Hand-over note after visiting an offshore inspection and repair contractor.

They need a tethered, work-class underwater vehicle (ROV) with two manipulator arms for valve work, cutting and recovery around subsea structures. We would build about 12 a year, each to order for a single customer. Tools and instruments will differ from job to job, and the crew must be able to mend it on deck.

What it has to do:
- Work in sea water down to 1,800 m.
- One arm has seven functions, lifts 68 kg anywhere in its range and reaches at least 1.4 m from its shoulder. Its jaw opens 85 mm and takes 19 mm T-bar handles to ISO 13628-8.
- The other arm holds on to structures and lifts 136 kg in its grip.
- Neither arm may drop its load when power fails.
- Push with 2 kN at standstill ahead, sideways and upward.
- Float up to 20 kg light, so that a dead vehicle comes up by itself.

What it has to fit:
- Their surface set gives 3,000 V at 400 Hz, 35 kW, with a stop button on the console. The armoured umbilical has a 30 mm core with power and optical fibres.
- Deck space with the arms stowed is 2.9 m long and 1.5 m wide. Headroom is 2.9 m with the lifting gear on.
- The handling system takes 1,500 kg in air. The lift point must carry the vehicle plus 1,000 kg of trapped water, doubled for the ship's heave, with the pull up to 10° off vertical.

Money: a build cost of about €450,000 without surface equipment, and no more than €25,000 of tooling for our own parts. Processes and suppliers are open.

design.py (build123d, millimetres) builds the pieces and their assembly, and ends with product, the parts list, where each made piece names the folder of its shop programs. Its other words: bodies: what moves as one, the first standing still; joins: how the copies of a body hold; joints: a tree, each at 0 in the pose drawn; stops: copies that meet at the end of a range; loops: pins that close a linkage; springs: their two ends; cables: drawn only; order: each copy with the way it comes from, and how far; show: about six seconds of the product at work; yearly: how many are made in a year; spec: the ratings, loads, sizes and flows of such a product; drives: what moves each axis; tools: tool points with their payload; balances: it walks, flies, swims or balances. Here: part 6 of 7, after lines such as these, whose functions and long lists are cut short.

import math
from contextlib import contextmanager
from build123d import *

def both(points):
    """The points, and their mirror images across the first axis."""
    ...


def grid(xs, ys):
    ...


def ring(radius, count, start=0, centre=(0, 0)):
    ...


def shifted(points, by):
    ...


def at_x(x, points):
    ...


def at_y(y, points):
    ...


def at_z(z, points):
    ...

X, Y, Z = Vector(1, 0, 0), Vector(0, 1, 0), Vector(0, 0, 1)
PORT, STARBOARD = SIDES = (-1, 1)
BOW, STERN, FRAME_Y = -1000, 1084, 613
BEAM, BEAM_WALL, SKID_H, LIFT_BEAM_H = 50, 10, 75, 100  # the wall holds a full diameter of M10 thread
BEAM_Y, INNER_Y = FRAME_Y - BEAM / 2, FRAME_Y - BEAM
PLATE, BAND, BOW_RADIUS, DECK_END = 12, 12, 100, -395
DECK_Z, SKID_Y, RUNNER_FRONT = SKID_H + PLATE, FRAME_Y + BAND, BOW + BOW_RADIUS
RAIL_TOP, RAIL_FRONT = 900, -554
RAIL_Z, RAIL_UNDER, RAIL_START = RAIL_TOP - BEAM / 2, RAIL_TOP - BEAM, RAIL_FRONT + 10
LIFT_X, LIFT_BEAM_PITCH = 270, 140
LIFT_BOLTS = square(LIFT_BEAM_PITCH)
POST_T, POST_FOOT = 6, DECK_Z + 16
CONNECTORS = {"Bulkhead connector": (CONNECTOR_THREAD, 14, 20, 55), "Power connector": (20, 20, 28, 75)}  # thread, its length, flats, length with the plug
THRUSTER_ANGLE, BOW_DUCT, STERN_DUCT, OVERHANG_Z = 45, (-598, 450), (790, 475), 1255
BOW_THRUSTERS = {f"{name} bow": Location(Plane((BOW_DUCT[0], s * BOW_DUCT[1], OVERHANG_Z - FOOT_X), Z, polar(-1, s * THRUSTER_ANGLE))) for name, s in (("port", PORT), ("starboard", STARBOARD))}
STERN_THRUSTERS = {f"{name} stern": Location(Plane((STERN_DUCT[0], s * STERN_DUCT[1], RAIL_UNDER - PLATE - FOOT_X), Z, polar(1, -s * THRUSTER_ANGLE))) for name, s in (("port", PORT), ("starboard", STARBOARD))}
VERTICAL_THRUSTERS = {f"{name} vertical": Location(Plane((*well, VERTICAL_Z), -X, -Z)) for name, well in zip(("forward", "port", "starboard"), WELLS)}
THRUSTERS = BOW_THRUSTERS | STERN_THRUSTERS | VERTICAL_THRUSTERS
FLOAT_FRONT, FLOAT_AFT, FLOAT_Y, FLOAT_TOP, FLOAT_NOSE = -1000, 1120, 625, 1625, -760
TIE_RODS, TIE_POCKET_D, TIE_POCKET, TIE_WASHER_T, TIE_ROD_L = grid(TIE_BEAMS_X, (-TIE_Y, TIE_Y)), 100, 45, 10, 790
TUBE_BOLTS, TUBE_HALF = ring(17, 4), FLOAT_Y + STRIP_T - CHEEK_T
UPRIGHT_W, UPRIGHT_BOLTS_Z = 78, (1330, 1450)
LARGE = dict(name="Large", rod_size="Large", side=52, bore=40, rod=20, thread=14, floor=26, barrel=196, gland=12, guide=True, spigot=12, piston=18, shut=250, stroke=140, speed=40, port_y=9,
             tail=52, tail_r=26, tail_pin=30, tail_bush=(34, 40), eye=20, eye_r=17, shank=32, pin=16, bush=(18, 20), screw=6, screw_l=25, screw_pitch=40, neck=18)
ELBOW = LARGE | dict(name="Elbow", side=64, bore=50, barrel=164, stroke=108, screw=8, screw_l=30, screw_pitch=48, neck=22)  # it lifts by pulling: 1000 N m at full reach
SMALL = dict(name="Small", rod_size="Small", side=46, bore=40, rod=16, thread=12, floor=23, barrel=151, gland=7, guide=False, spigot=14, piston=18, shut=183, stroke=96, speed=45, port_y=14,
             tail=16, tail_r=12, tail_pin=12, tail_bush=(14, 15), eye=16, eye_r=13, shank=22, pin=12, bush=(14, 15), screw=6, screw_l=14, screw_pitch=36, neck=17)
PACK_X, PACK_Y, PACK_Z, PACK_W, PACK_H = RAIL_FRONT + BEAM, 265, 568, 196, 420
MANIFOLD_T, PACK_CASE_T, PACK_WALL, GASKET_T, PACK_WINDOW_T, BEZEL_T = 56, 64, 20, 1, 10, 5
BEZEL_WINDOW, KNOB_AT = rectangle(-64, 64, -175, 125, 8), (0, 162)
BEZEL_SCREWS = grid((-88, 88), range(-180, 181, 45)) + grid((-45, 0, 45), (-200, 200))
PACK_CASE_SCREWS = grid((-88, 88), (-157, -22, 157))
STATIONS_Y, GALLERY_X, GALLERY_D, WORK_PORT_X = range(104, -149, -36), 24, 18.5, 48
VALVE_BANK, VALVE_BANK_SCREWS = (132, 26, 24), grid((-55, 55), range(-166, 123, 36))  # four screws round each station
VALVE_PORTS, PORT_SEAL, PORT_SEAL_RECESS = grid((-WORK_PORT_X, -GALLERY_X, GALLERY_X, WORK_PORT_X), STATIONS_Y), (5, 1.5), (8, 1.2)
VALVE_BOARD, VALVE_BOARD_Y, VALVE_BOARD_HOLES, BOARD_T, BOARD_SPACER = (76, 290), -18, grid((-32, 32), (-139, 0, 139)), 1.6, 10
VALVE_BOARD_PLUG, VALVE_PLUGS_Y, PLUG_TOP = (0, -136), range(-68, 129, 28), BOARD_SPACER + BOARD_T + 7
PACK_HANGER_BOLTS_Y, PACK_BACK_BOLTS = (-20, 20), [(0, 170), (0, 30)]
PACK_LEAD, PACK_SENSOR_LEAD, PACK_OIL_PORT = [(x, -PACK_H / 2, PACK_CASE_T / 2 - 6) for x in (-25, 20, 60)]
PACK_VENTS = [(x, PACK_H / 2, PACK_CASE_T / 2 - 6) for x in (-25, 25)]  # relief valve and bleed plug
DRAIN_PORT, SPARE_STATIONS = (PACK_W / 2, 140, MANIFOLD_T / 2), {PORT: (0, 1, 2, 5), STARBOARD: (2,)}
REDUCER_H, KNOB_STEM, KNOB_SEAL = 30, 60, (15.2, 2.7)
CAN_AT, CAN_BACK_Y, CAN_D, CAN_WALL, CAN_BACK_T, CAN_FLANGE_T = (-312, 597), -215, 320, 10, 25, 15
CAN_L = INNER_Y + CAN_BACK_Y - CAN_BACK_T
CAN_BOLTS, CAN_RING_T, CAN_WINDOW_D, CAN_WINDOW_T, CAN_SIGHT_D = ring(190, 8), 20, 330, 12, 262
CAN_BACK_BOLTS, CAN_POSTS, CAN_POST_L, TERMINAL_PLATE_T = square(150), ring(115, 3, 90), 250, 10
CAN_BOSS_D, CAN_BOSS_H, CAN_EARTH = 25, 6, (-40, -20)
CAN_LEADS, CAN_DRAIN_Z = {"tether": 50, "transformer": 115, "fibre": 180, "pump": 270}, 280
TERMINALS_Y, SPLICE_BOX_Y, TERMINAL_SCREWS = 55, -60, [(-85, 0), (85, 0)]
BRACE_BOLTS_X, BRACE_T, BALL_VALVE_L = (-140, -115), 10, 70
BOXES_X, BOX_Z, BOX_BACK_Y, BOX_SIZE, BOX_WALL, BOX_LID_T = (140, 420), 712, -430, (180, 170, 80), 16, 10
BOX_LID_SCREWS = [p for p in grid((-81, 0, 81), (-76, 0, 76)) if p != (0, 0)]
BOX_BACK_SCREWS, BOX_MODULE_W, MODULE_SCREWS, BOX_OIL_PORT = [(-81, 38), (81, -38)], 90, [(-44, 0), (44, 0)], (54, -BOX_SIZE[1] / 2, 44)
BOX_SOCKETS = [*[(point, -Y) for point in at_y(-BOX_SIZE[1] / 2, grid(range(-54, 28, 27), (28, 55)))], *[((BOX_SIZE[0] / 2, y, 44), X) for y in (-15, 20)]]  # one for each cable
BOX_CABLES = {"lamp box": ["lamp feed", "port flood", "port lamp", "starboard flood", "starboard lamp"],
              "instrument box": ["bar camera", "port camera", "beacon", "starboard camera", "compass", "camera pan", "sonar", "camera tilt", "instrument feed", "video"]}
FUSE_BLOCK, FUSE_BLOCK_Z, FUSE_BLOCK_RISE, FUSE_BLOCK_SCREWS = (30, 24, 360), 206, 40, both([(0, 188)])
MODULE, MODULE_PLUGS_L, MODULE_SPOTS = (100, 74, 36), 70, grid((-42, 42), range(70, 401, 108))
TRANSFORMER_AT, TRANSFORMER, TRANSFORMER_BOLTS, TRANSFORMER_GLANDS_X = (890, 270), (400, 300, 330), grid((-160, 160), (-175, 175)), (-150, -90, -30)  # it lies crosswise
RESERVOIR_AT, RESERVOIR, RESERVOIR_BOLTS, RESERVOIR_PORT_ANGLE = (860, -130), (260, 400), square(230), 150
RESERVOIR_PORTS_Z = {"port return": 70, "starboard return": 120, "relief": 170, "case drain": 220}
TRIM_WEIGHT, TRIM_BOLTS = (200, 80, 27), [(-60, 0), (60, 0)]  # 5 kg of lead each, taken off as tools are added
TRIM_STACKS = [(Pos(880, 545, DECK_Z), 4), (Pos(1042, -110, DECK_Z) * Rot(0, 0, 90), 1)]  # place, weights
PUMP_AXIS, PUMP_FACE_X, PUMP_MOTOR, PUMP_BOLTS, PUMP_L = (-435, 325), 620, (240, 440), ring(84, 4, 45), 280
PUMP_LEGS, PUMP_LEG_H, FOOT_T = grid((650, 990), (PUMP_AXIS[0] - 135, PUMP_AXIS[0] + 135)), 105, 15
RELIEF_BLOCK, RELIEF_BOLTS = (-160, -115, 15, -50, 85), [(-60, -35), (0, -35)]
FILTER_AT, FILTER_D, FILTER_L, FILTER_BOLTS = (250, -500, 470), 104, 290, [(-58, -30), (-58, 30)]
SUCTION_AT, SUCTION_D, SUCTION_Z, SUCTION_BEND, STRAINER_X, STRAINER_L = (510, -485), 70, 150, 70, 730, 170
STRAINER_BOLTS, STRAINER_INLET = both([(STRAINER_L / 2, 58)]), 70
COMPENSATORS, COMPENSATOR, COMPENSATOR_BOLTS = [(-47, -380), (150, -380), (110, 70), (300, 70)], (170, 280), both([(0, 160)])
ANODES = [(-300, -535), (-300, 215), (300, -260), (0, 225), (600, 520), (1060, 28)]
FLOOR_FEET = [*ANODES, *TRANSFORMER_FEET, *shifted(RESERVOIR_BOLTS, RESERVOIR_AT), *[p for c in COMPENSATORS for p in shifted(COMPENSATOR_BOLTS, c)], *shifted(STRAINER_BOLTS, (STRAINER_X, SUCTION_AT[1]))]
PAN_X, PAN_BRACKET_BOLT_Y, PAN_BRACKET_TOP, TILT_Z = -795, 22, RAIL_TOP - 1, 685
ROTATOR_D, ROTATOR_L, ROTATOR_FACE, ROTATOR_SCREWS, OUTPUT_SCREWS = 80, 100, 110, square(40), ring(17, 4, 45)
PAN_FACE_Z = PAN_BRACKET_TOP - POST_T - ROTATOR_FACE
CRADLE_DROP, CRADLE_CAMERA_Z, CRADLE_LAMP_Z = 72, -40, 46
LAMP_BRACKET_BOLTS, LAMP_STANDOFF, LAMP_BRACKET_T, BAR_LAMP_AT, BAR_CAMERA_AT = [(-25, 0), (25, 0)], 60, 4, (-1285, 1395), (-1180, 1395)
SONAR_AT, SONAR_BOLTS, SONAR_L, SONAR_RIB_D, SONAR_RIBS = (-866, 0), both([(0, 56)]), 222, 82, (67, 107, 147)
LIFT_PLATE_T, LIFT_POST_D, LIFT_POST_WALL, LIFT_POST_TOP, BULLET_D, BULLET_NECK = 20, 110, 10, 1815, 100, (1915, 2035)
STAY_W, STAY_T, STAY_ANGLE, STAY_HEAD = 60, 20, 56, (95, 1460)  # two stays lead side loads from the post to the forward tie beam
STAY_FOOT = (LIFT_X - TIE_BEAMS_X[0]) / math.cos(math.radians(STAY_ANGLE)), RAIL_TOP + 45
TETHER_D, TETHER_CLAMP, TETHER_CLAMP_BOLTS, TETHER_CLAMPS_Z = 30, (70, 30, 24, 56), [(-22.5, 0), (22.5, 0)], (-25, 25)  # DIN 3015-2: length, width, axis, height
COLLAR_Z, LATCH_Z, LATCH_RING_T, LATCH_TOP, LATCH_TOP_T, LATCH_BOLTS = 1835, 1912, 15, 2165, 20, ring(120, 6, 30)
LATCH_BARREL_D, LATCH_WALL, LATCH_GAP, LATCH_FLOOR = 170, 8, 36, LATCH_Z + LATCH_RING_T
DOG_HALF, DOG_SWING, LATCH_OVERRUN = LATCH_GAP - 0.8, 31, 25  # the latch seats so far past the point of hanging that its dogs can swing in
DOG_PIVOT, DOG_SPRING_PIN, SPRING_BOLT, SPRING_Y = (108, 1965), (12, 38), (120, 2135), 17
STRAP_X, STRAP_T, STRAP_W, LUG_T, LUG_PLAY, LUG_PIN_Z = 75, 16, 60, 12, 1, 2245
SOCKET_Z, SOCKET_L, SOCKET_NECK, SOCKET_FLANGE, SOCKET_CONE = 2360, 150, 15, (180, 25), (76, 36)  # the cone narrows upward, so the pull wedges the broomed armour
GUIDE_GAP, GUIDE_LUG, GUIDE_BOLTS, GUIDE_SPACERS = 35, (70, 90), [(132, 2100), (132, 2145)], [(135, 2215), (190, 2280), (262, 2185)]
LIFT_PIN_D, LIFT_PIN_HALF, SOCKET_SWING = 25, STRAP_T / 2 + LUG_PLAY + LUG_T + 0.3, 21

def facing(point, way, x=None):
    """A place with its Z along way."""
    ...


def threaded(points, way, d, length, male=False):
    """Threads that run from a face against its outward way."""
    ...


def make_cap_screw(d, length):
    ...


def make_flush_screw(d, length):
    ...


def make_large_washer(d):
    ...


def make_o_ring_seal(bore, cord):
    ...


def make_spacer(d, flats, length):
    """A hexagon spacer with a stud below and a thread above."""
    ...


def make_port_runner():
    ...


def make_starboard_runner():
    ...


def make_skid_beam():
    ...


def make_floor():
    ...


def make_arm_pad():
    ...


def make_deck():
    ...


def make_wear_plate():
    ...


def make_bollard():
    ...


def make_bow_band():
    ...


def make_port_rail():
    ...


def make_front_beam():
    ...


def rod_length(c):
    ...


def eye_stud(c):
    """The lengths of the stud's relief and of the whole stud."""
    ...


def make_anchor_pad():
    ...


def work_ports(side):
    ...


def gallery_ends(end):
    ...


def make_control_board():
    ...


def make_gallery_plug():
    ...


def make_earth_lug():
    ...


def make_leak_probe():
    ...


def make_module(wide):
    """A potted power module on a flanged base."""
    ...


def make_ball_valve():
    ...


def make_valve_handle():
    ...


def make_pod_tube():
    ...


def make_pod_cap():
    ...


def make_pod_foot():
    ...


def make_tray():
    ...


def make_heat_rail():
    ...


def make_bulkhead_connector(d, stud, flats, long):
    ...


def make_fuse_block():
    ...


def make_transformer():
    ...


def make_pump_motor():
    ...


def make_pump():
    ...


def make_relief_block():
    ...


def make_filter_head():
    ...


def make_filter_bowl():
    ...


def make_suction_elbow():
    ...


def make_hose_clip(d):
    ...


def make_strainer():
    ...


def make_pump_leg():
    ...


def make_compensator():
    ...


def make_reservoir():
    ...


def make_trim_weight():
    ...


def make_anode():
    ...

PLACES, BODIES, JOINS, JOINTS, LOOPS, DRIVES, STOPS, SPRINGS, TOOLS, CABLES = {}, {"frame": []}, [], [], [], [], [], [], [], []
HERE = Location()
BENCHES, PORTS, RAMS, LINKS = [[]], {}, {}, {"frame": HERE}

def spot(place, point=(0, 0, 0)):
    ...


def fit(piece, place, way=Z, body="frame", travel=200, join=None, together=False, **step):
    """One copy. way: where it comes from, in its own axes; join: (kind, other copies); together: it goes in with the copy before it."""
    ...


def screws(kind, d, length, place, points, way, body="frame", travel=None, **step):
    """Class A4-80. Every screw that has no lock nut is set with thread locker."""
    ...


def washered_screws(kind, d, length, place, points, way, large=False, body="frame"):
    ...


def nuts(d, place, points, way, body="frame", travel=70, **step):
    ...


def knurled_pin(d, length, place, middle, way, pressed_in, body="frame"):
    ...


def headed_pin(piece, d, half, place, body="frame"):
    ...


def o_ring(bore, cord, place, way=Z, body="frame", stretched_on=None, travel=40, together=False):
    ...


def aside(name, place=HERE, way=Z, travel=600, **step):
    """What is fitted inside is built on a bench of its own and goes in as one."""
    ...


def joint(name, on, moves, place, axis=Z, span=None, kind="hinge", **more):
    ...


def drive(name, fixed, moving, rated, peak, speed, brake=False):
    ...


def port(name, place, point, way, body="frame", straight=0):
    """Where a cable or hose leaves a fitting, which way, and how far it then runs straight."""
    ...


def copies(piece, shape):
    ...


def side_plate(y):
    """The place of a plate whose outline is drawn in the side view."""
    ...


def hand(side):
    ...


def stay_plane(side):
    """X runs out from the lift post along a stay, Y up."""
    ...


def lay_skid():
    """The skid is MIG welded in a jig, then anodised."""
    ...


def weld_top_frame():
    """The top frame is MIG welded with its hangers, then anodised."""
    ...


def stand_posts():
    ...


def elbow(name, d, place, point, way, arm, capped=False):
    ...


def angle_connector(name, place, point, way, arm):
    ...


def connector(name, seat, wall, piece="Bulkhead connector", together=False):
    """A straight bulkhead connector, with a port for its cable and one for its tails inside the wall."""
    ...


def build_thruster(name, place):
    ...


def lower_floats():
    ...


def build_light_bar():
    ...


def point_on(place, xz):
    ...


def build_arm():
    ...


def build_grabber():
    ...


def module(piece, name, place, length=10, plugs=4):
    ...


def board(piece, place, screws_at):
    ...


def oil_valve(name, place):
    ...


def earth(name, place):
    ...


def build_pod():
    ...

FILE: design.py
def stow_machinery():
    for point in ANODES:
        fit("Anode", Pos(*point, DECK_Z))
    transformer, reservoir = Pos(*TRANSFORMER_AT, DECK_Z) * Rot(0, 0, 90), Pos(*RESERVOIR_AT, DECK_Z)
    fit("Transformer", transformer)
    fit("Reservoir", reservoir)
    for x, y in COMPENSATORS:
        fit("Compensator", Pos(x, y, DECK_Z) * Rot(0, 0, 180 * (y > 0)))
    strainer = fit("Strainer", Pos(STRAINER_X, SUCTION_AT[1], SUCTION_Z))
    screws("Cap screw", 10, 25, HERE, at_z(DECK_Z + FOOT_T, FLOOR_FEET), Z)
    for place, count in TRIM_STACKS:
        for k in range(count):
            fit("Trim weight", place * Pos(0, 0, k * TRIM_WEIGHT[2]))
        washered_screws("Cap screw", 10, round(count * TRIM_WEIGHT[2] + PLATE, -1), place, at_z(count * TRIM_WEIGHT[2], TRIM_BOLTS), Z, large=True)
    with aside("suction hose", way=-X, travel=60):
        hose = fit("Suction elbow", Pos(*SUCTION_AT, SUCTION_Z), join=("press", strainer))  # pushed onto a barbed spigot at each end, where a clip holds it
        for seat in (facing((STRAINER_X - 20, SUCTION_AT[1], SUCTION_Z), X, -Z), Pos(*SUCTION_AT, PUMP_AXIS[1] - 90)):
            fit("Hose clip", seat, join=("clamp", hose), travel=40)
    for point in PUMP_LEGS:
        fit("Pump leg", Pos(*point, DECK_Z))
    face = Pos(PUMP_FACE_X, *PUMP_AXIS)
    with aside("power pack"):
        fit("Pump motor", face)
        fit("Pump", face, -X, join=("press", hose))
        screws("Cap screw", 10, 30, face, at_x(-15, PUMP_BOLTS), -X, travel=33)
        front = face * Pos(-PUMP_L, 0, 0)
        fit("Relief block", front, -X)
        screws("Cap screw", 10, 180, front, at_x(RELIEF_BLOCK[0], RELIEF_BOLTS), -X)
        oil_valve("filling point", front * facing((RELIEF_BLOCK[0], RELIEF_BLOCK[1] + 20, 10), -X, -Z))
        fit("Filter head", Pos(*FILTER_AT))
        fit("Filter bowl", Pos(*FILTER_AT), together=True)
        screws("Cap screw", 8, 25, HERE, at_z(PUMP_AXIS[1] + RELIEF_BLOCK[4] + 10, shifted(FILTER_BOLTS, FILTER_AT)), Z)
    screws("Cap screw", 10, 130, HERE, at_z(DECK_Z + PUMP_LEG_H + FOOT_T, PUMP_LEGS), Z)
    for name, x in zip(("primary", "output", "oil"), TRANSFORMER_GLANDS_X):
        port(f"transformer {name}", transformer, (x, 0, TRANSFORMER[2] + 30), Z)
    for k, (x, y) in enumerate(COMPENSATORS):
        for n, (dx, dz) in enumerate(ring(45, 8)):
            port(f"compensator {k} {n}", Pos(x, y, DECK_Z) * Rot(0, 0, 180 * (y > 0)), (dx, COMPENSATOR[1] / 2, COMPENSATOR[0] / 2 + 4 + dz), Y)
    for side in SIDES:
        port(f"filter {hand(side).lower()}", Pos(*FILTER_AT), (-45, side * 22, 0), -X)
    port("pump motor", face, (45, -70, 135), Z)
    port("pump motor oil", face, (200, PUMP_MOTOR[0] / 2 - 7, 0), Y)
    port("strainer", HERE, (RESERVOIR_AT[0], SUCTION_AT[1] + STRAINER_INLET, SUCTION_Z), Y)
    port("relief tank", front, (RELIEF_BLOCK[0] / 4, RELIEF_BLOCK[2], 0), Y)
    port("pump case", face, (-220, 90, 50), Y)
    port("reservoir suction", reservoir, (0, -RESERVOIR[0] / 2 - 10, SUCTION_Z - DECK_Z), -Y)
    for line, z in RESERVOIR_PORTS_Z.items():
        port(f"reservoir {line}", reservoir * Rot(0, 0, RESERVOIR_PORT_ANGLE), (RESERVOIR[0] / 2 + 10, 0, z), X)
    build_pod()


def pack_place(side):
    return facing((PACK_X, side * PACK_Y, PACK_Z), -X, -Y)


def build_valve_pack(side):
    pack, name = pack_place(side), f"{hand(side).lower()} pack"
    case = pack * Pos(0, 0, MANIFOLD_T + GASKET_T)
    window = case * Pos(0, 0, PACK_CASE_T + GASKET_T)
    with aside(name, way=-Z):
        fit("Manifold", pack)
        with aside(f"{name} valve bank", pack, travel=100):
            fit("Valve bank", pack * Pos(0, 0, MANIFOLD_T))
            for k, point in enumerate(VALVE_PORTS):
                o_ring(*PORT_SEAL, pack * Pos(*point, MANIFOLD_T + PORT_SEAL_RECESS[1] / 2), -Z, together=k > 0)
        screws("Cap screw", 6, 20, pack, at_z(MANIFOLD_T + 8, VALVE_BANK_SCREWS), Z)
        board("Valve board", pack * Pos(0, VALVE_BOARD_Y, MANIFOLD_T + VALVE_BANK[2]), VALVE_BOARD_HOLES)
        fit("Pack gasket", case * Pos(0, 0, -1.1 * GASKET_T))
        fit("Pack case", case)
        screws("Cap screw", 6, 70, pack, at_z(0, PACK_CASE_SCREWS), -Z)
        fit("Pack gasket", window * Pos(0, 0, -1.1 * GASKET_T))
        fit("Pack window", window)
        o_ring(11.5, 2, window * Pos(*KNOB_AT, PACK_WINDOW_T - KNOB_SEAL[1] / 2))
        fit("Bezel", window * Pos(0, 0, PACK_WINDOW_T))
        screws("Cap screw", 5, 25, window, at_z(PACK_WINDOW_T + BEZEL_T, BEZEL_SCREWS), Z)
        fit("Pressure knob", window * Pos(*KNOB_AT, PACK_WINDOW_T + BEZEL_T))
        for point in gallery_ends(1):
            fit("Gallery plug", pack * facing(point, Y), travel=30)
        for line, point in zip(("pressure", "return"), gallery_ends(-1)):
            elbow(f"{name} {line}", 20, pack, point, -Y, -Z)
        outlets = [(f"{line}{k}", 6.5 * k - 46, edge, point, k in SPARE_STATIONS[side]) for line, edge in zip("AB", SIDES) for k, point in enumerate(work_ports(edge))]
        for line, lane, edge, point, spare in [*outlets, ("drain", MANIFOLD_T, 1, DRAIN_PORT, False)]:
            elbow(f"{name} {line}", 6, pack, point, X * edge, Z * math.copysign(1, lane - point[2]) - Y, spare)
            PORTS[f"{name} {line}"].append(("frame", Vector(spot(pack, (edge * (PACK_W / 2 + 16), -PACK_H / 2, lane))), -Z))
        elbow(f"{name} oil", 6, case, PACK_OIL_PORT, -Y, -Z)
        angle_connector(f"{name} lead", case, PACK_LEAD, -Y, -X)
        if side == STARBOARD:
            connector("arm sensors", case * facing(PACK_SENSOR_LEAD, -Y), PACK_WALL)
        else:
            fit("Oil plug", case * facing(PACK_SENSOR_LEAD, -Y), travel=30)
        for piece, point in zip(("Case relief valve", "Oil plug"), PACK_VENTS):
            fit(piece, case * facing(point, Y), travel=30)
        port(f"{name} lead inside", case, Vector(PACK_LEAD) + Y * 12, Y, straight=8)
        port(f"{name} board", pack, (VALVE_BOARD_PLUG[0], VALVE_BOARD_Y + VALVE_BOARD_PLUG[1], MANIFOLD_T + VALVE_BANK[2] + PLUG_TOP), Z)
        for k, (plug_y, valve_y) in enumerate(zip(VALVE_PLUGS_Y, reversed(STATIONS_Y))):
            for coil in SIDES:
                port(f"{name} plug {k} {coil}", pack, (2.5 * coil, VALVE_BOARD_Y + plug_y, MANIFOLD_T + VALVE_BANK[2] + PLUG_TOP), Z)
                port(f"{name} coil {k} {coil}", pack, (50 * coil, valve_y, MANIFOLD_T + VALVE_BANK[2]), Z, straight=PLUG_TOP - 4)
        fit("Pack hanger", pack * Pos(0, 0, -PLATE), -Z, travel=50)
        screws("Cap screw", 10, 25, pack, at_z(-PLATE, PACK_BACK_BOLTS), -Z)
    screws("Cap screw", 10, 25, pack, at_z(-PLATE, grid(PACK_HANGER_BOLTS_Y, (RAIL_Z - PACK_Z,))), -Z)


def stand_lift_post():
    """At 49 kN led 18 degrees off its axis, the post bears 235 MPa where the stays meet it. At 45 kN and 10 degrees each stay bears 30 kN."""
    foot = Pos(LIFT_X, 0, RAIL_TOP)
    with aside("lift post"):
        plate = fit("Lift plate", foot)  # TIG welded, then proof loaded
        post = fit("Lift post", foot * Pos(0, 0, LIFT_PLATE_T), join=("weld", plate))
        fit("Bullet", Pos(LIFT_X, 0, 0), join=("weld", post))
        for side in SIDES:
            fit("Post lug", stay_plane(side) * Pos(*STAY_HEAD), X, join=("weld", post))
    screws("Cap screw", 12, 140, foot, at_z(LIFT_PLATE_T, LIFT_BOLTS), Z)
    nuts(12, foot, at_z(-LIFT_BEAM_H, LIFT_BOLTS), -Z)
    for side in SIDES:
        middle = stay_plane(side) * Pos(0, 0, STAY_T / 2)
        fit("Stay", stay_plane(side) * facing((*STAY_HEAD, side * STAY_T), Z, Vector(STAY_FOOT) - STAY_HEAD), Z * side, travel=40)
        screws("Hex bolt", 16, 65, middle, at_z(1.5 * side * STAY_T, (STAY_HEAD, STAY_FOOT)), Z * side)
        nuts(16, middle, at_z(-side * STAY_T / 2, (STAY_HEAD, STAY_FOOT)), Z * -side, travel=30)
    for z in TETHER_CLAMPS_Z:  # they take the tether's drag, so that none reaches the penetrator
        seat = foot * facing(((LIFT_BEAM_PITCH + BEAM) / 2, 0, z - LIFT_BEAM_H / 2), X, Y)
        fit("Tether clamp", seat, travel=60)
        screws("Hex bolt", 10, 70, seat, at_z(TETHER_CLAMP[3], TETHER_CLAMP_BOLTS), Z)


def hang_equipment():
    for point in TIE_RODS:
        fit("Tie rod", Pos(*point, FLOAT_TOP - TIE_WASHER_T))
    nuts(16, HERE, at_z(RAIL_UNDER, TIE_RODS), -Z)
    stand_lift_post()
    fit("Brace", side_plate(BRACE_T - INNER_Y), -Y)
    screws("Cap screw", 10, 60, HERE, [(x, -FRAME_Y, RAIL_Z) for x in BRACE_BOLTS_X], -Y)
    can = Pos(CAN_AT[0], 0, CAN_AT[1]) * side_plate(CAN_BACK_Y)
    inside = can * Pos(0, 0, CAN_BACK_T)
    plate, mouth = inside * Pos(0, 0, CAN_POST_L + TERMINAL_PLATE_T), inside * Pos(0, 0, CAN_L + CAN_FLANGE_T)
    with aside("termination", way=-Z):
        barrel = fit("Can barrel", inside)  # TIG welded, oil tight
        fit("Can back", can, -Z, join=("weld", barrel))
        fit("Can flange", inside * Pos(0, 0, CAN_L), join=("weld", barrel))
        seats = {lead: inside * facing((CAN_D / 2 + CAN_BOSS_H, 0, z), X) for lead, z in CAN_LEADS.items()}
        drain = inside * facing((0, -CAN_D / 2 - CAN_BOSS_H, CAN_DRAIN_Z), -Y, X)
        for piece, seat in [*[("Gland boss", seat) for seat in seats.values()], ("Valve boss", drain)]:
            fit(piece, seat, join=("weld", barrel), travel=30)
        earth("can earth", inside * Pos(*CAN_EARTH, 0))
        for point in CAN_POSTS:
            fit("Insulating post", inside * Pos(*point, 0), travel=400)
        fit("Terminal plate", plate * Pos(0, 0, -TERMINAL_PLATE_T))
        screws("Cap screw", 6, 22, plate, at_z(0, CAN_POSTS), Z)
        for piece, y in (("Terminal row", TERMINALS_Y), ("Splice box", SPLICE_BOX_Y)):
            fit(piece, plate * Pos(0, y, 0))
            screws("Cap screw", 5, 16, plate * Pos(0, y, 0), at_z(6, TERMINAL_SCREWS), Z)
        o_ring(305, 4, mouth * Pos(0, 0, -1.6))
        fit("Can window", mouth)
        fit("Clamp ring", mouth)
        screws("Cap screw", 12, 35, mouth, at_z(CAN_RING_T, CAN_BOLTS[:2] + CAN_BOLTS[3:]), Z)
        for lead, seat in seats.items():
            fit("Cable gland", seat, travel=30)
            port(f"can {lead}", seat, (0, 0, 45), Z)
            port(f"can {lead} inside", seat, (0, 0, -20), -Z)
        for lead, x in (("tether", -64), ("earth", -48), ("transformer", 0), ("pump", 64)):
            port(f"{lead} terminal", plate, (x, TERMINALS_Y - 35, 34), -Y)
        port("fibre terminal", plate, (56, SPLICE_BOX_Y + 30, 22), Y)
        oil_valve("can oil", drain)
    screws("Cap screw", 10, 25, can, at_z(-PLATE, CAN_BACK_BOLTS), -Z)
    screws("Cap screw", 12, 65, mouth, at_z(CAN_RING_T, CAN_BOLTS[2:3]), Z)
    nuts(12, mouth, at_z(-CAN_FLANGE_T - BRACE_T, CAN_BOLTS[2:3]), -Z)
    for side in SIDES:
        build_valve_pack(side)
    for x, (name, cables), piece in zip(BOXES_X, BOX_CABLES.items(), ("Lamp dimmer", "Instrument hub")):
        box = Pos(x, 0, BOX_Z) * side_plate(BOX_BACK_Y)
        with aside(name, box):
            fit("Junction box", box)
            module(piece, f"{name} module", box * Pos(0, 0, BOX_WALL), 12, len(BOX_SOCKETS))
            fit("Box gasket", box * Pos(0, 0, BOX_SIZE[2] - 0.1 * GASKET_T))
            fit("Box lid", box * Pos(0, 0, BOX_SIZE[2] + GASKET_T))
            washered_screws("Cap screw", 6, 20, box, at_z(BOX_SIZE[2] + GASKET_T + BOX_LID_T, BOX_LID_SCREWS), Z, large=True)
            for cable, socket in zip(cables, BOX_SOCKETS):
                connector(f"{cable} socket", box * facing(*socket), BOX_WALL)
            for socket in BOX_SOCKETS[len(cables):]:
                fit("Oil plug", box * facing(*socket), travel=30)
            oil_valve(f"{name} oil", box * facing(BOX_OIL_PORT, -Y, -Z))
        screws("Cap screw", 8, 25, box, at_z(-PLATE, BOX_BACK_SCREWS), -Z)


def device(piece, name, place, body="frame"):
    """A camera or a lamp with its glass."""
    glass, front, back, high = {"Camera": ("Camera port", 116, -80, 54), "Lamp": ("Lamp lens", 42, -65, 48)}[piece]
    fit(piece, place, body=body, travel=60)
    fit(glass, place * facing((front, 0, high), X), body=body, together=True)
    port(name, place, (back, 0, high), -X, body)


def rotator(name, place, on, moves, span):
    case = fit("Rotator case", place, body=on)
    output = fit("Rotator output", place, body=moves, together=True)
    joint(name, on, moves, place * Pos(0, 0, ROTATOR_L), Z, span)
    drive(name, case, output, 20, 30, 20, True)
    port(name, place, (ROTATOR_D / 2 + 8, 0, ROTATOR_L / 2), X, on)


def fit_instruments():
    pan, tilt, half = facing((PAN_X, 0, PAN_BRACKET_TOP - POST_T), -Z, X), Pos(PAN_X, 0, TILT_Z), ROTATOR_FACE - ROTATOR_L / 2
    LINKS["camera cradle"] = tilt
    with aside("pan and tilt", path=[[-300, 0, 0]]):
        fit("Pan bracket", facing((RAIL_FRONT, 0, PAN_BRACKET_TOP), -Y, -X))
        rotator("camera pan", pan, "frame", "pan hanger", (-120, 120))
        screws("Cap screw", 6, 16, pan, at_z(-POST_T, ROTATOR_SCREWS), -Z)
        fit("Tilt hanger", facing((PAN_X, ROTATOR_L / 2 + POST_T, PAN_FACE_Z), X, -Y), Y, "pan hanger")
        screws("Cap screw", 5, 14, pan, at_z(ROTATOR_FACE + POST_T, OUTPUT_SCREWS), Z, "pan hanger")
        rotator("camera tilt", tilt * facing((0, ROTATOR_L / 2, 0), -Y, X), "pan hanger", "camera cradle", (-90, 90))
        screws("Flush screw", 6, 16, tilt, at_y(ROTATOR_L / 2 + POST_T, ROTATOR_SCREWS), Y, "pan hanger")
        with aside("camera cradle", way=-Z):
            fit("Camera cradle", tilt, body="camera cradle")
            for side in SIDES:
                device("Camera", f"{hand(side).lower()} camera", tilt * facing((0, side * (half + POST_T), CRADLE_CAMERA_Z), Y * side, -X), "camera cradle")
                seat = tilt * facing((0, side * (half + POST_T), CRADLE_LAMP_Z), Y * side, -X)
                fit(f"{hand(side)} hooded lamp", seat, body="camera cradle")
                port(f"{hand(side).lower()} flood", seat, (-28, side * 15, 39), -X, "camera cradle")
                screws("Flush screw", 6, 16, tilt, [(x, side * half, z) for x, _ in LAMP_BRACKET_BOLTS for z in (CRADLE_CAMERA_Z, CRADLE_LAMP_Z)], Y * -side, "camera cradle")
        screws("Cap screw", 5, 14, tilt, at_y(-half - POST_T, OUTPUT_SCREWS), -Y, "camera cradle", travel=17)
    screws("Cap screw", 10, 16, HERE, both([(RAIL_FRONT - POST_T, PAN_BRACKET_BOLT_Y, RAIL_Z)]), -X)
    for piece, name, (x, z), y, way in (("Lamp", "port lamp", BAR_LAMP_AT, -TUBE_HALF, 1), ("Lamp", "starboard lamp", BAR_LAMP_AT, TUBE_HALF, -1), ("Camera", "bar camera", BAR_CAMERA_AT, UPRIGHT_W / 2, 1)):
        seat = facing((x, y + way * LAMP_STANDOFF, z), Y * way, -X)
        fit("Lamp bracket", facing((x, y, z), Z, X * way), Y, travel=60)
        screws("Cap screw", 6, 16, seat, at_z(LAMP_BRACKET_T - LAMP_STANDOFF, LAMP_BRACKET_BOLTS), Z)
        device(piece, name, seat)
        screws("Cap screw", 6, 14, seat, at_z(-LAMP_BRACKET_T, LAMP_BRACKET_BOLTS), -Z)
    sonar = Pos(*SONAR_AT, OVERHANG_Z)
    case = fit("Sonar", sonar, -X, travel=100)
    fit("Sonar head", sonar, together=True)
    screws("Cap screw", 8, 25, sonar, at_z(-8, SONAR_BOLTS), -Z)
    for z in SONAR_RIBS:
        fit("Sonar clip", sonar * facing((0, 0, -z), Z, -Y), join=("clamp", case), in_place="opened")
    port("sonar", sonar, (37, 0, -35), X)


def build_latch():
    """Sized for the vehicle and 1000 kg more, twice over for the ship's heave: 45 kN."""
    latch, body, bullet = Pos(LIFT_X, 0, 0), "latch", "Bullet-1"
    halves = {"aft dog": latch, "fore dog": latch * Rot(0, 0, 180)}
    with aside("latch body"):
        base = fit("Latch ring", latch * Pos(0, 0, LATCH_Z), body=body)  # MAG welded, then painted
        barrel = fit("Latch barrel", latch, body=body, join=("weld", base))
        for half in halves.values():
            for y in (-LATCH_GAP, LATCH_GAP + PLATE):
                fit("Latch rib", half * side_plate(y), Y, body, join=("weld", base, barrel), travel=300)
        top = fit("Latch top", latch * Pos(0, 0, LATCH_TOP), body=body, join=("weld", barrel))
        for half in halves.values():
            for side in SIDES:
                fit("Latch lug", half * facing((STRAP_X + side * (STRAP_T / 2 + LUG_PLAY), 0, 0), X * side, Y * side), Y, body, join=("weld", top))
        fit("Guide lug", latch, Y, body, join=("weld", barrel, top))
        collar = fit("Collar", latch, -Z, body)
        screws("Hex bolt", 10, 40, latch, at_z(LATCH_FLOOR, LATCH_BOLTS), Z, body, travel=43)
    joint(body, "frame", body, latch * Pos(0, 0, LATCH_Z), Z, (0, LATCH_OVERRUN), "slide", holds_by="load")  # it also swivels, and comes off with both dogs lifted
    for name, half in halves.items():
        pivot = point_on(half, DOG_PIVOT)
        eye = point_on(pivot, DOG_SPRING_PIN)
        with aside(name, half, X, 200):
            dog = fit("Latch dog", pivot, body=name)
            for y in (-SPRING_Y, SPRING_Y):
                SPRINGS.append({"copy": fit("Dog spring", eye * Pos(0, y, 0), body=body), "from": [name, spot(eye, (0, y, 0))], "to": [body, spot(point_on(half, SPRING_BOLT), (0, y, 0))]})
            knurled_pin(12, 70, eye, (0, 0, 0), Y, dog, name)
        joint(name, body, name, pivot, Y, (0, DOG_SWING))
        STOPS.extend([{"joint": name, "at": 0, "between": [dog, base]}, {"joint": name, "at": DOG_SWING, "between": [dog, barrel]}])
    STOPS.extend([{"joint": body, "at": 0, "between": [collar, bullet]}, {"joint": body, "at": LATCH_OVERRUN, "between": [dog, bullet]}])
    for d, (x, z) in ((16, DOG_PIVOT), (12, SPRING_BOLT)):
        screws("Hex bolt", d, 120, latch, [(s * x, -LATCH_GAP - PLATE, z) for s in SIDES], -Y, body)
        nuts(d, latch, [(s * x, LATCH_GAP + PLATE, z) for s in SIDES], Y, body)
    for side in SIDES:
        cheek = latch * facing((side * (GUIDE_GAP + PLATE) / 2 - PLATE / 2, 0, 0), X, Y)
        fit("Guide cheek", cheek, X, body)
        for point in GUIDE_SPACERS if side == PORT else []:
            fit("Guide spacer", cheek * Pos(*point, PLATE), body=body)
    screws("Hex bolt", 8, 80, latch, at_x(GUIDE_GAP / 2 + PLATE, GUIDE_BOLTS + GUIDE_SPACERS), X, body)
    nuts(8, latch, at_x(-GUIDE_GAP / 2 - PLATE, GUIDE_BOLTS + GUIDE_SPACERS), -X, body)
    with aside("termination socket"):
        socket = fit("Termination socket", latch * Pos(0, 0, SOCKET_Z), body="socket")
        for half in halves.values():
            strap = fit("Socket strap", half * facing((STRAP_X - STRAP_T / 2, 0, LUG_PIN_Z), X, Y), -Y, "socket", join=("weld", socket))
        fit("Socket cone", latch * Pos(0, 0, SOCKET_Z), body="socket", join=("glue", socket), in_place="poured")
    joint("socket", body, "socket", latch * Pos(0, 0, LUG_PIN_Z), X, (-SOCKET_SWING, SOCKET_SWING), holds_by="load")
    STOPS.extend({"joint": "socket", "at": side * SOCKET_SWING, "between": [strap, top]} for side in SIDES)
    port("socket", latch, (0, 0, SOCKET_Z + SOCKET_L), -Z, "socket", SOCKET_L)
    LINKS[body] = latch
    for half in halves.values():
        headed_pin("Lift pin", LIFT_PIN_D, LIFT_PIN_HALF, half * facing((STRAP_X, 0, LUG_PIN_Z), X), body)

def planned_threads():
    """Where made pieces screw into each other."""
    threads = {}
    for c in (LARGE, ELBOW, SMALL):
        d, (run_out, long) = c["thread"], eye_stud(c)
        threads[f"{c['name']} piston"] = threaded([(0, 0, 0)], -Z, d, c["piston"] - run_out)
        threads[f"{c['rod_size']} rod eye"] = threaded([(0, 0, -c["shank"] - long)], -Z, d, long - run_out, True)
        threads[f"{c['rod_size']} rod"] = threaded([(0, 0, 1)], -Z, d, c["piston"] - run_out - 1, True) + threaded([(0, 0, rod_length(c))], Z, d, long + run_out)
    return {name: {"threads": listed} for name, listed in threads.items()}


lay_skid()
stow_machinery()
with aside("top frame", travel=900):
    weld_top_frame()
    hang_equipment()
    for thruster in {**VERTICAL_THRUSTERS, **STERN_THRUSTERS}.items():
        build_thruster(*thruster)
stand_posts()
lower_floats()
for thruster in BOW_THRUSTERS.items():
    build_thruster(*thruster)
build_arm()
build_grabber()
build_light_bar()
fit_instruments()
build_latch()


# ---- Cables and hoses. Each route lists the points that its bundle passes, on the frame or on the link named
ROUTES = {
    "tether": [("latch", 0, 30, 2290), ("latch", 0, 160, 2235), ("latch", 0, 195, 2205), ("latch", 0, 245, 2125), (225, 265, 2040), (100, 260, 1970), (-75, 250, 1860), (-270, 250, 1790),
        (-450, 250, 1830), (-520, 250, 1980), (-370, 250, 2255), (-100, 300, 2500), (250, 330, 2560), (470, 340, 2300), (350, 210, 1920), (335, 150, 1700), (335, 150, 1490),
        (335, 150, 1450), (370, 10, 1055), (389, 0, 930), (389, 0, 900), (389, 0, 800), (389, 0, 770), (380, -20, 645), (300, -165, 550), (55, -280, 605)],
    "transformer feed": [(40, -330, 560), (250, -125, 560), (600, 20, 570), (810, 100, 560)],
    "pump feed": [(60, -530, 580), (480, -560, 555), (620, -520, 560)],
    "direct current": [(810, 210, 545), (700, 340, 470), (640, 390, 280)],
    "fibre": [(-40, -400, 560), (-70, -180, 480), (-250, 150, 420), (-355, 295, 320)],
    "port bow drive": [(-840, -155, 915), (-680, -190, 860), (-660, -140, 700), (-640, -110, 420), (-560, -90, 290), (-430, 55, 250), (-380, 285, 275)],
    "starboard bow drive": [(-900, 190, 880), (-800, 230, 720), (-680, 130, 480), (-560, 90, 330), (-420, 150, 330), (-370, 310, 320)],
    "forward vertical drive": [(-175, 65, 575), (-260, 255, 480), (-375, 380, 350)],
    "port vertical drive": [(700, -220, 575), (680, 0, 440), (635, 275, 380)],
    "starboard vertical drive": [(705, 330, 535), (615, 385, 395)],
    "port stern drive": [(1085, -100, 490), (1010, 155, 455), (895, 330, 435), (735, 410, 435), (605, 445, 330)],
    "starboard stern drive": [(1090, 210, 480), (965, 415, 435), (740, 485, 430), (610, 450, 260)],
    "port pack feed": [(-585, -120, 300), (-520, -60, 220), (-430, 120, 210), (-380, 400, 230)],
    "starboard pack feed": [(-570, 410, 320), (-420, 470, 270)],
    "lamp box feed": [(70, -385, 510), (-65, -60, 565), (-285, 280, 400), (-360, 425, 335)],
    "instrument box feed": [(650, -455, 685), (640, -380, 570), (600, -150, 480), (585, 110, 335), (585, 290, 255)],
    "cameras": [("camera cradle", 136, -33, -128), ("camera cradle", -29, 40, -145), (-925, 130, 530), (-880, 130, 335), (-755, 95, 250), (-620, -25, 295), (-300, -50, 385),
        (100, -200, 500), (325, -340, 500), (365, -415, 495)],
    "floods": [("camera cradle", 122, 14, -31), ("camera cradle", 92, 57, -121), (-830, 130, 500), (-820, 130, 360), (-740, 115, 290), (-560, 100, 285), (-300, -25, 435), (15, -190, 505),
        (85, -395, 490)],
    "rotators": [(-545, 70, 695), (-710, 110, 490), (-775, 60, 380), (-700, 60, 300), (-520, 50, 295), (-305, -90, 350), (100, -225, 465), (420, -310, 490), (435, -415, 495)],
    "bar instruments": [(-1000, -15, 1180), (-915, -45, 1180), (-825, -100, 1090), (-745, -75, 875), (-595, -85, 835), (-455, -115, 695), (-250, -140, 560), (150, -175, 515),
        (375, -330, 545), (370, -400, 525)],
    "pressure": [(90, -470, 445), (-125, -335, 265), (-295, -250, 285)],
    "return": [(-270, -85, 160), (-65, -55, 125), (240, -170, 130), (520, -20, 160), (635, -15, 175)],
    "transformer oil": [(350, -120, 240), (420, -90, 400), (700, 130, 520), (850, 230, 510)],
    "bow oil": [(45, -120, 190), (10, -90, 285), (-205, 90, 400), (-320, 120, 500), (-490, 170, 775), (-695, -105, 845)],
    "forward oil": [(60, -115, 230), (-25, -45, 400), (-195, 35, 700)],
    "vertical oil": [(150, -115, 250), (400, -50, 440), (640, 0, 640)],
    "stern oil": [(180, -120, 180), (350, -90, 330), (700, 20, 470), (955, 40, 505), (1020, -5, 540)],
    "arm azimuth": [(-495, 230, 240), (-540, 170, 170), (-595, 235, 140)],
    "grabber azimuth": [(-505, -225, 235), (-545, -170, 170), (-590, -235, 145)],
    "arm shoulder": [(-495, 300, 205), (-605, 430, 240), ("arm yoke", -110, -13, 150), ("upper arm", 2, -10, -12), ("upper arm", 69, -38, -54)],
    "arm elbow": [(-490, 305, 200), (-600, 440, 245), ("arm yoke", -109, -15, 170), ("upper arm", 0, -14, 12), ("upper arm", 150, -42, 30), ("upper arm", 312, -42, 31),
        ("upper arm", 366, -39, 23)],
    "arm wrist": [(-445, 290, 215), (-600, 395, 235), ("arm yoke", -110, 12, 165), ("upper arm", 0, 12, 15), ("upper arm", 150, 40, 48), ("upper arm", 520, 43, 85),
        ("upper arm", 640, 43, 130), ("elbow link", 38, 43, -52), ("elbow link", 38, 43, 0), ("elbow link", 40, 44, 50), ("elbow link", 66, 64, 80), ("elbow link", 104, 78, 80),
        ("forearm", 20, 92, -10), ("forearm", 150, 76, 0), ("forearm", 250, 60, 80)],
    "grabber shoulder": [(-500, -330, 235), (-570, -430, 215), ("grabber yoke", -110, -20, 130), ("grabber yoke", -10, -40, 115), ("grabber boom", 50, -42, -85)],
    "grabber wrist": [(-480, -315, 215), (-555, -425, 250), ("grabber yoke", -109, 20, 125), ("grabber yoke", -9, 39, 112), ("grabber boom", 49, 44, -99), ("grabber boom", 251, 35, -132),
        ("grabber boom", 400, -35, -82), ("grabber boom", 394, -90, 39), ("grabber boom", 394, -46, 117)],
    "can tether": [(-312, -300, 597), (-372, -420, 592), (-372, -495, 592)],
    "can transformer": [(-290, -380, 597), (-312, -495, 592)],
    "can fibre": [(-240, -440, 595), (-252, -495, 592)],
    "sonar": [(-780, 0, 1150), (-775, -65, 915), (-715, -55, 850), (-580, -55, 800), (-455, -70, 655), (-250, -110, 540), (150, -150, 510), (420, -320, 530), (445, -420, 530)],
    "arm azimuth sensor": [(-590, 380, 280), (-620, 300, 200)],
    "arm shoulder sensor": [(-753, 463, 195), ("arm yoke", -96, 17, 204), ("upper arm", 1, -2, 40), ("upper arm", 70, 17, -3), ("upper arm", 80, 27, -60), ("upper arm", 105, 15, -73)],
    "arm elbow sensor": [("upper arm", 325, 18, -58), ("upper arm", 375, 42, -36), ("upper arm", 375, 42, 30), ("upper arm", 410, 22, 45)],
    "arm pitch sensor": [("upper arm", 585, 2, 52), ("upper arm", 600, -26, 30), ("upper arm", 625, -40, -6), ("upper arm", 641, -38, 70), ("elbow link", 43, -35, -57),
        ("elbow link", 31, -38, -1), ("elbow link", 41, -37, 53), ("elbow link", 60, -59, 89), ("elbow link", 104, -62, 102), ("forearm", 26, -45, 19), ("forearm", 80, -1, -8)],
    "arm yaw sensor": [("forearm", 220, 10, -11), ("forearm", 213, -5, 5)],
    "pod fibre": [(-151, 389, 284), (301, 386, 280), (394, 399, 228), (384, 393, 164), (329, 390, 149)],
    "pod data": [(385, 425, 245), (395, 410, 200), (375, 400, 155)],
    "port lamp": [(-1110, -380, 1290), (-1020, -160, 1220), (-930, 60, 1215), (-800, 60, 1100), (-720, 85, 880), (-600, 80, 820), (-450, 100, 700), (-250, -95, 515), (60, -275, 515),
        (105, -420, 525)],
    "starboard lamp": [(-1130, 420, 1270), (-1040, 330, 1190), (-925, 105, 1225), (-785, 70, 1100), (-715, 95, 880), (-600, 90, 825), (-445, 110, 705), (-240, -90, 525), (70, -270, 520),
        (120, -420, 525)],
    "forearm": [(-465, 290, 195), (-600, 450, 260), ("arm yoke", -110, -14, 190), ("upper arm", 0, -10, 30), ("upper arm", 150, -40, 52), ("upper arm", 520, -43, 85),
        ("upper arm", 640, -43, 130), ("elbow link", 38, -43, -52), ("elbow link", 38, -45, 0), ("elbow link", 40, -45, 51), ("elbow link", 67, -62, 80), ("elbow link", 108, -71, 98),
        ("forearm", -8, -60, 16), ("forearm", 22, -42, 12)],
    "leak probe": [(351, 318, 243), (351, 297, 225), (351, 298, 203)],
    "can oil": [(100, -195, 225), (-155, -195, 315), (-315, -445, 300)],
    "pack oil": [(-105, -190, 210), (-370, 145, 230), (-405, 40, 255)],
    "pump motor oil": [(380, -130, 190), (640, -180, 240), (780, -280, 310)],
    "can earth": [(-362, -495, 592), (-335, -330, 585), (-315, -258, 577)],
    "pod earth": [(371, 371, 253), (382, 334, 250)],
    "port bow earth": [(-790, -265, 945), (-700, -270, 880), (-600, -220, 885)],
    "starboard bow earth": [(-790, 280, 940), (-700, 270, 880), (-600, 215, 875)],
    "relief": [(330, -300, 300), (450, -60, 270), (620, -5, 255)],
    "case drain": [(420, -220, 365), (490, -60, 330), (630, -5, 305)],
    "pod video": [(378, 370, 280), (383, 420, 227), (392, 406, 153), (368, 388, 145)],
    "drive 4 3 to drive 0 3": [(-95, 423, 262), (-117, 389, 239), (-96, 356, 263)],
    "lamp box oil": [(10, -190, 230), (150, -280, 400), (195, -440, 505)],
    "instrument box oil": [(30, -190, 185), (250, -190, 330), (470, -300, 480), (480, -450, 525)],
    "control packs to pod fore 0 inside": [(269, 418, 258), (176, 467, 271), (-112, 469, 269)],
    "control packs to pod fore 9 inside": [(266, 415, 259), (179, 461, 286), (-119, 439, 284)],
}
ROUTES |= {f"{cable} tails": [tuple(PORTS[f"{box} module {k}"][0][1] - PORTS[f"{cable} socket inside"][0][2] * 22 - Y * 16)] for box, cables in BOX_CABLES.items() for k, cable in enumerate(cables)}


def bundle(d, pairs, way):
    """The runs of cables that lie side by side along a way, each from its own port to its own port."""
    bodies = [p[0] if len(p) > 3 else "frame" for p in way]
    ends = [sum((PORTS[pair[k]][-1][1] for pair in pairs), Vector()) / len(pairs) for k in (0, 1)]
    points = [ends[0], *[Vector(spot(LINKS[body], p[-3:])) for body, p in zip(bodies, way)], ends[1]]
    count = len(pairs)
    slots = ring(0.52 * d / math.sin(math.pi / count), count) if 1 < count < 7 else [(0, 0), *ring(1.04 * d, 6)]
    runs, across = [list(PORTS[start]) for start, _ in pairs], Vector(1, 2, 3)
    for body, before, point, after in zip(bodies, points, points[1:], points[2:]):
        along = ((point - before).normalized() + (after - point).normalized()).normalized()
        across = (across - along * across.dot(along)).normalized()
        for run, (u, v) in zip(runs, slots):
            run.append((body, point + across * u + along.cross(across) * v, along))
    return [run + [(body, point, -out) for body, point, out in reversed(PORTS[end])] for run, (_, end) in zip(runs, pairs)]


def station(pack, k, *ends):
    return [(f"{pack} pack {line}{k}", end) for line, end in zip("AB", ends)]


def ram_hoses(pack, k, ram):
    return station(pack, k, f"{ram} out", f"{ram} in")


def wrist_hoses(pack, k, arm):
    return station(pack, k, f"{arm} wrist 0", f"{arm} wrist 4") + station(pack, k + 1, f"{arm} wrist 1", f"{arm} wrist 3") + [(f"{pack} pack drain", f"{arm} wrist 2")]


def plugged(*devices):
    return [(name, f"{name} socket") for name in devices]


def looms():
    """Every bundle: route, diameter, finish and its pairs of ports."""
    black, orange, yellow, red, green = "black rubber", "#d8541c rubber", "#e3c01e rubber", "#b01e1e rubber", "green rubber"
    sockets = {"port bow": ("fore", 5, 6), "starboard bow": ("fore", 4, 8), "port vertical": ("aft", 1, 9), "starboard vertical": ("aft", 3, 8),
               "forward vertical": ("fore", 3, 2), "starboard stern": ("aft", 6, 7), "port stern": ("aft", 4, 5)}
    listed = [
        ("tether", TETHER_D, "#cfb060 rubber", [("socket", "can tether")]),
        ("transformer feed", 18, black, [("can transformer", "transformer primary")]),
        ("pump feed", 22, orange, [("can pump", "pump motor")]),
        ("direct current", 18, black, [("transformer output", "pod power")]),  # three cores of 10 mm2
        ("fibre", 10, black, [("can fibre", "pod fore 7")]),
        ("port pack feed", 10, black, [("port pack lead", "pod fore 9")]),
        ("starboard pack feed", 10, black, [("starboard pack lead", "pod fore 0")]),
        ("lamp box feed", 10, black, [("lamp feed socket", "pod fore 1")]),
        ("instrument box feed", 10, black, [("instrument feed socket", "pod aft 0"), ("video socket", "pod aft 2")]),
        ("cameras", 12, yellow, plugged("port camera", "starboard camera")),
        ("floods", 12, yellow, plugged("port flood", "starboard flood")),
        ("rotators", 12, yellow, plugged("camera pan", "camera tilt")),
        *[(f"{side} lamp", 8, black, plugged(f"{side} lamp")) for side in ("port", "starboard")],
        ("bar instruments", 7, black, plugged("bar camera", "beacon", "compass")),
        ("sonar", 7, black, plugged("sonar")),
        ("pressure", 18, black, [(f"filter {side}", f"{side} pack pressure") for side in ("port", "starboard")]),
        ("return", 18, red, [(f"{side} pack return", f"reservoir {side} return") for side in ("port", "starboard")]),
        ("relief", 18, red, [("relief tank", "reservoir relief")]),
        ("case drain", 14, black, [("pump case", "reservoir case drain")]),
        ("suction", 45, black, [("reservoir suction", "strainer")]),  # DN 32: 0.8 m/s
        ("lamp box oil", 6, black, [("compensator 0 1", "lamp box oil")]),
        ("instrument box oil", 6, black, [("compensator 0 0", "instrument box oil")]),
        ("pack oil", 6, black, [("compensator 0 4", "port pack oil"), ("compensator 0 3", "starboard pack oil")]),
        ("can oil", 6, black, [("compensator 1 2", "can oil")]),
        ("transformer oil", 6, black, [("compensator 3 3", "transformer oil")]),
        ("pump motor oil", 6, black, [("compensator 3 4", "pump motor oil")]),
        ("can earth", 4, green, [("earth terminal", "can earth")]),
        ("pod earth", 5, green, [("pod power inside", "pod earth")]),
        *[(f"{side} bow earth", 4, green, [(f"{side} bow earth", f"{side} frame earth")]) for side in ("port", "starboard")],
        ("bow oil", 6, black, [("compensator 2 0", "port bow oil"), ("compensator 2 7", "starboard bow oil")]),
        ("forward oil", 6, black, [("compensator 2 1", "forward vertical oil")]),
        ("vertical oil", 6, black, [("compensator 2 2", "port vertical oil"), ("compensator 2 3", "starboard vertical oil")]),
        ("stern oil", 6, black, [("compensator 2 4", "port stern oil"), ("compensator 2 5", "starboard stern oil")]),
        *[(f"arm {axis}", 6, black, ram_hoses("starboard", k, f"arm {axis}")) for k, axis in ((7, "azimuth"), (6, "shoulder"), (5, "elbow"))],
        *[(f"grabber {axis}", 6, black, ram_hoses("port", k, f"grabber {axis}")) for k, axis in ((7, "azimuth"), (6, "shoulder"))],
        ("arm wrist", 6, black, wrist_hoses("starboard", 0, "arm")),
        ("forearm", 6, black, ram_hoses("starboard", 4, "arm pitch") + ram_hoses("starboard", 3, "arm yaw")),
        ("grabber wrist", 6, black, wrist_hoses("port", 3, "grabber")),
        *[(f"can {lead}", 5, red, [(f"can {lead} inside", f"{lead} terminal")]) for lead in CAN_LEADS],
    ]
    chain = [("arm sensors", "arm azimuth sensor -1"), ("arm azimuth sensor 1", "arm shoulder sensor 1"), ("arm shoulder sensor -1", "arm elbow sensor -1"),
             ("arm elbow sensor 1", "arm pitch sensor -1"), ("arm pitch sensor 1", "arm yaw sensor -1")]
    listed += [(pair[1].rsplit(" ", 1)[0], 3, black, [pair]) for pair in chain]
    leads = [(f"{side} pack lead inside", f"{side} pack board") for side in ("port", "starboard")] + [("arm sensors inside", "starboard pack board")]
    leads += [("converter 2", "control supply"), ("converter 1", "pod fore 1 inside"), ("control lamps", "pod fore 1 inside"), ("control drives", "drive 3 3"),
              ("control packs", "pod fore 9 inside"), ("control packs", "pod fore 0 inside"), ("control boxes", "pod aft 0 inside")]
    leads += [(f"drive {a} 3", f"drive {b} 3") for a, b in ((6, 5), (5, 4), (4, 0), (0, 1), (1, 2), (2, 3))]
    listed += [(f"{cable} tails", 3, red, [(f"{cable} socket inside", f"{box} module {k}")]) for box, cables in BOX_CABLES.items() for k, cable in enumerate(cables)]
    listed += [("pod bus", 10, red, [("pod power inside", "bus inlet")])]  # two cores of 10 mm2
    listed += [(f"fuse {k}", 4, red, [(f"fuse {k}", f"{load} 0")]) for k, load in enumerate([*[f"drive {n}" for n in range(len(THRUSTERS))], "converter"])]
    listed += [("pod fibre", 3, yellow, [("pod fore 7 inside", "multiplexer 0")]), ("pod data", 3, black, [("control surface", "multiplexer 2")]),
               ("pod video", 4, "blue rubber", [("pod aft 2 inside", "multiplexer 3")])]
    for k, (name, (end, power, sensors)) in enumerate(sockets.items()):
        listed.append((f"{name} drive", 11, orange if "bow" in name else black, [(f"{name} power", f"pod {end} {power}"), (f"{name} sensors", f"pod {end} {sensors}")]))
        leads += [(f"pod {end} {power} inside", f"drive {k} 1"), (f"pod {end} {sensors} inside", f"drive {k} 2")]
        leads += [(f"{name} {lead} inside", f"{name} {lead} winding") for lead in ("power", "sensors")]
    listed.append(("coils", 2, black, [(f"{side} pack plug {k} {coil}", f"{side} pack coil {k} {coil}") for side in ("port", "starboard") for k in range(len(STATIONS_Y)) for coil in SIDES]))
    listed.append(("leak probe", 2, black, [("control leak", "leak probe")]))
    return listed + [(" to ".join(pair), 3, red, [pair]) for pair in leads]


for route, diameter, sheath, ends in looms():
    for run in bundle(diameter, ends, ROUTES.get(route, [])):
        CABLES.append({"d": diameter, "finish": sheath, "through": [[body, [round(v, 1) for v in point], [round(v, 3) for v in way]] for body, point, way in run]})

if __name__ == "__main__":
    assembly = Compound(children=[
        *copies("Port runner", make_port_runner()),  # Port runner
        *copies("Skid beam", make_skid_beam()),  # Skid beam
        *copies("Starboard runner", make_starboard_runner()),  # Starboard runner
        *copies("Arm pad", make_arm_pad()),  # Arm pad
        *copies("Anchor pad", make_anchor_pad()),  # Anchor pad
        *copies("Floor", make_floor()),  # Floor
        *copies("Bow band", make_bow_band()),  # Bow band
        *copies("Deck", make_deck()),  # Deck
        *copies("Flush screw M8x20", make_flush_screw(8, 20)),  # Flush screw M8x20
        *copies("Wear plate", make_wear_plate()),  # Wear plate
        *copies("Flush screw M5x16", make_flush_screw(5, 16)),  # Flush screw M5x16
        *copies("Bollard", make_bollard()),  # Bollard
        *copies("Large washer M10", make_large_washer(10)),  # Large washer M10
        *copies("Cap screw M10x65", make_cap_screw(10, 65)),  # Cap screw M10x65
        *copies("Flush screw M10x25", make_flush_screw(10, 25)),  # Flush screw M10x25
        *copies("Anode", make_anode()),  # Anode
        *copies("Transformer", make_transformer()),  # Transformer
        *copies("Reservoir", make_reservoir()),  # Reservoir
        *copies("Compensator", make_compensator()),  # Compensator
        *copies("Strainer", make_strainer()),  # Strainer
        *copies("Cap screw M10x25", make_cap_screw(10, 25)),  # Cap screw M10x25
        *copies("Trim weight", make_trim_weight()),  # Trim weight
        *copies("Cap screw M10x120", make_cap_screw(10, 120)),  # Cap screw M10x120
        *copies("Cap screw M10x40", make_cap_screw(10, 40)),  # Cap screw M10x40
        *copies("Suction elbow", make_suction_elbow()),  # Suction elbow
        *copies("Hose clip", make_hose_clip(SUCTION_D)),  # Hose clip
        *copies("Pump leg", make_pump_leg()),  # Pump leg
        *copies("Pump motor", make_pump_motor()),  # Pump motor
        *copies("Pump", make_pump()),  # Pump
        *copies("Cap screw M10x30", make_cap_screw(10, 30)),  # Cap screw M10x30
        *copies("Relief block", make_relief_block()),  # Relief block
        *copies("Cap screw M10x180", make_cap_screw(10, 180)),  # Cap screw M10x180
        *copies("Ball valve", make_ball_valve()),  # Ball valve
        *copies("Valve handle", make_valve_handle()),  # Valve handle
        *copies("Filter head", make_filter_head()),  # Filter head
        *copies("Filter bowl", make_filter_bowl()),  # Filter bowl
        *copies("Cap screw M8x25", make_cap_screw(8, 25)),  # Cap screw M8x25
        *copies("Cap screw M10x130", make_cap_screw(10, 130)),  # Cap screw M10x130
        *copies("Pod tube", make_pod_tube()),  # Pod tube
        *copies("Pod cap", make_pod_cap()),  # Pod cap
        *copies("O ring seal 197x4", make_o_ring_seal(197, 4)),  # O ring seal 197x4
        *copies("Bulkhead connector", make_bulkhead_connector(*CONNECTORS["Bulkhead connector"])),  # Bulkhead connector
        *copies("Gallery plug", make_gallery_plug()),  # Gallery plug
        *copies("Tray", make_tray()),  # Tray
        *copies("Cap screw M6x16", make_cap_screw(6, 16)),  # Cap screw M6x16
        *copies("Heat rail", make_heat_rail()),  # Heat rail
        *copies("Thruster drive", make_module(MODULE[1])),  # Thruster drive
        *copies("Cap screw M5x20", make_cap_screw(5, 20)),  # Cap screw M5x20
        *copies("Converter", make_module(MODULE[1])),  # Converter
        *copies("Block spacer", make_spacer(4, 7, FUSE_BLOCK_RISE)),  # Block spacer
        *copies("Fuse block", make_fuse_block()),  # Fuse block
        *copies("Cap screw M4x12", make_cap_screw(4, 12)),  # Cap screw M4x12
        *copies("Multiplexer", make_module(MODULE[1])),  # Multiplexer
        *copies("Cap screw M5x10", make_cap_screw(5, 10)),  # Cap screw M5x10
        *copies("Board spacer", make_spacer(3, 5.5, BOARD_SPACER)),  # Board spacer
        *copies("Control board", make_control_board()),  # Control board
        *copies("Cap screw M3x6", make_cap_screw(3, 6)),  # Cap screw M3x6
        *copies("Leak probe", make_leak_probe()),  # Leak probe
        *copies("Cap screw M8x45", make_cap_screw(8, 45)),  # Cap screw M8x45
        *copies("Pod foot", make_pod_foot()),  # Pod foot
        *copies("Cap screw M10x20", make_cap_screw(10, 20)),  # Cap screw M10x20
        *copies("Power connector", make_bulkhead_connector(*CONNECTORS["Power connector"])),  # Power connector
        *copies("Earth lug", make_earth_lug()),  # Earth lug
        *copies("Cap screw M6x12", make_cap_screw(6, 12)),  # Cap screw M6x12
        *copies("Cap screw M10x16", make_cap_screw(10, 16)),  # Cap screw M10x16
        *copies("Port rail", make_port_rail()),  # Port rail
        *copies("Front beam", make_front_beam()),  # Front beam
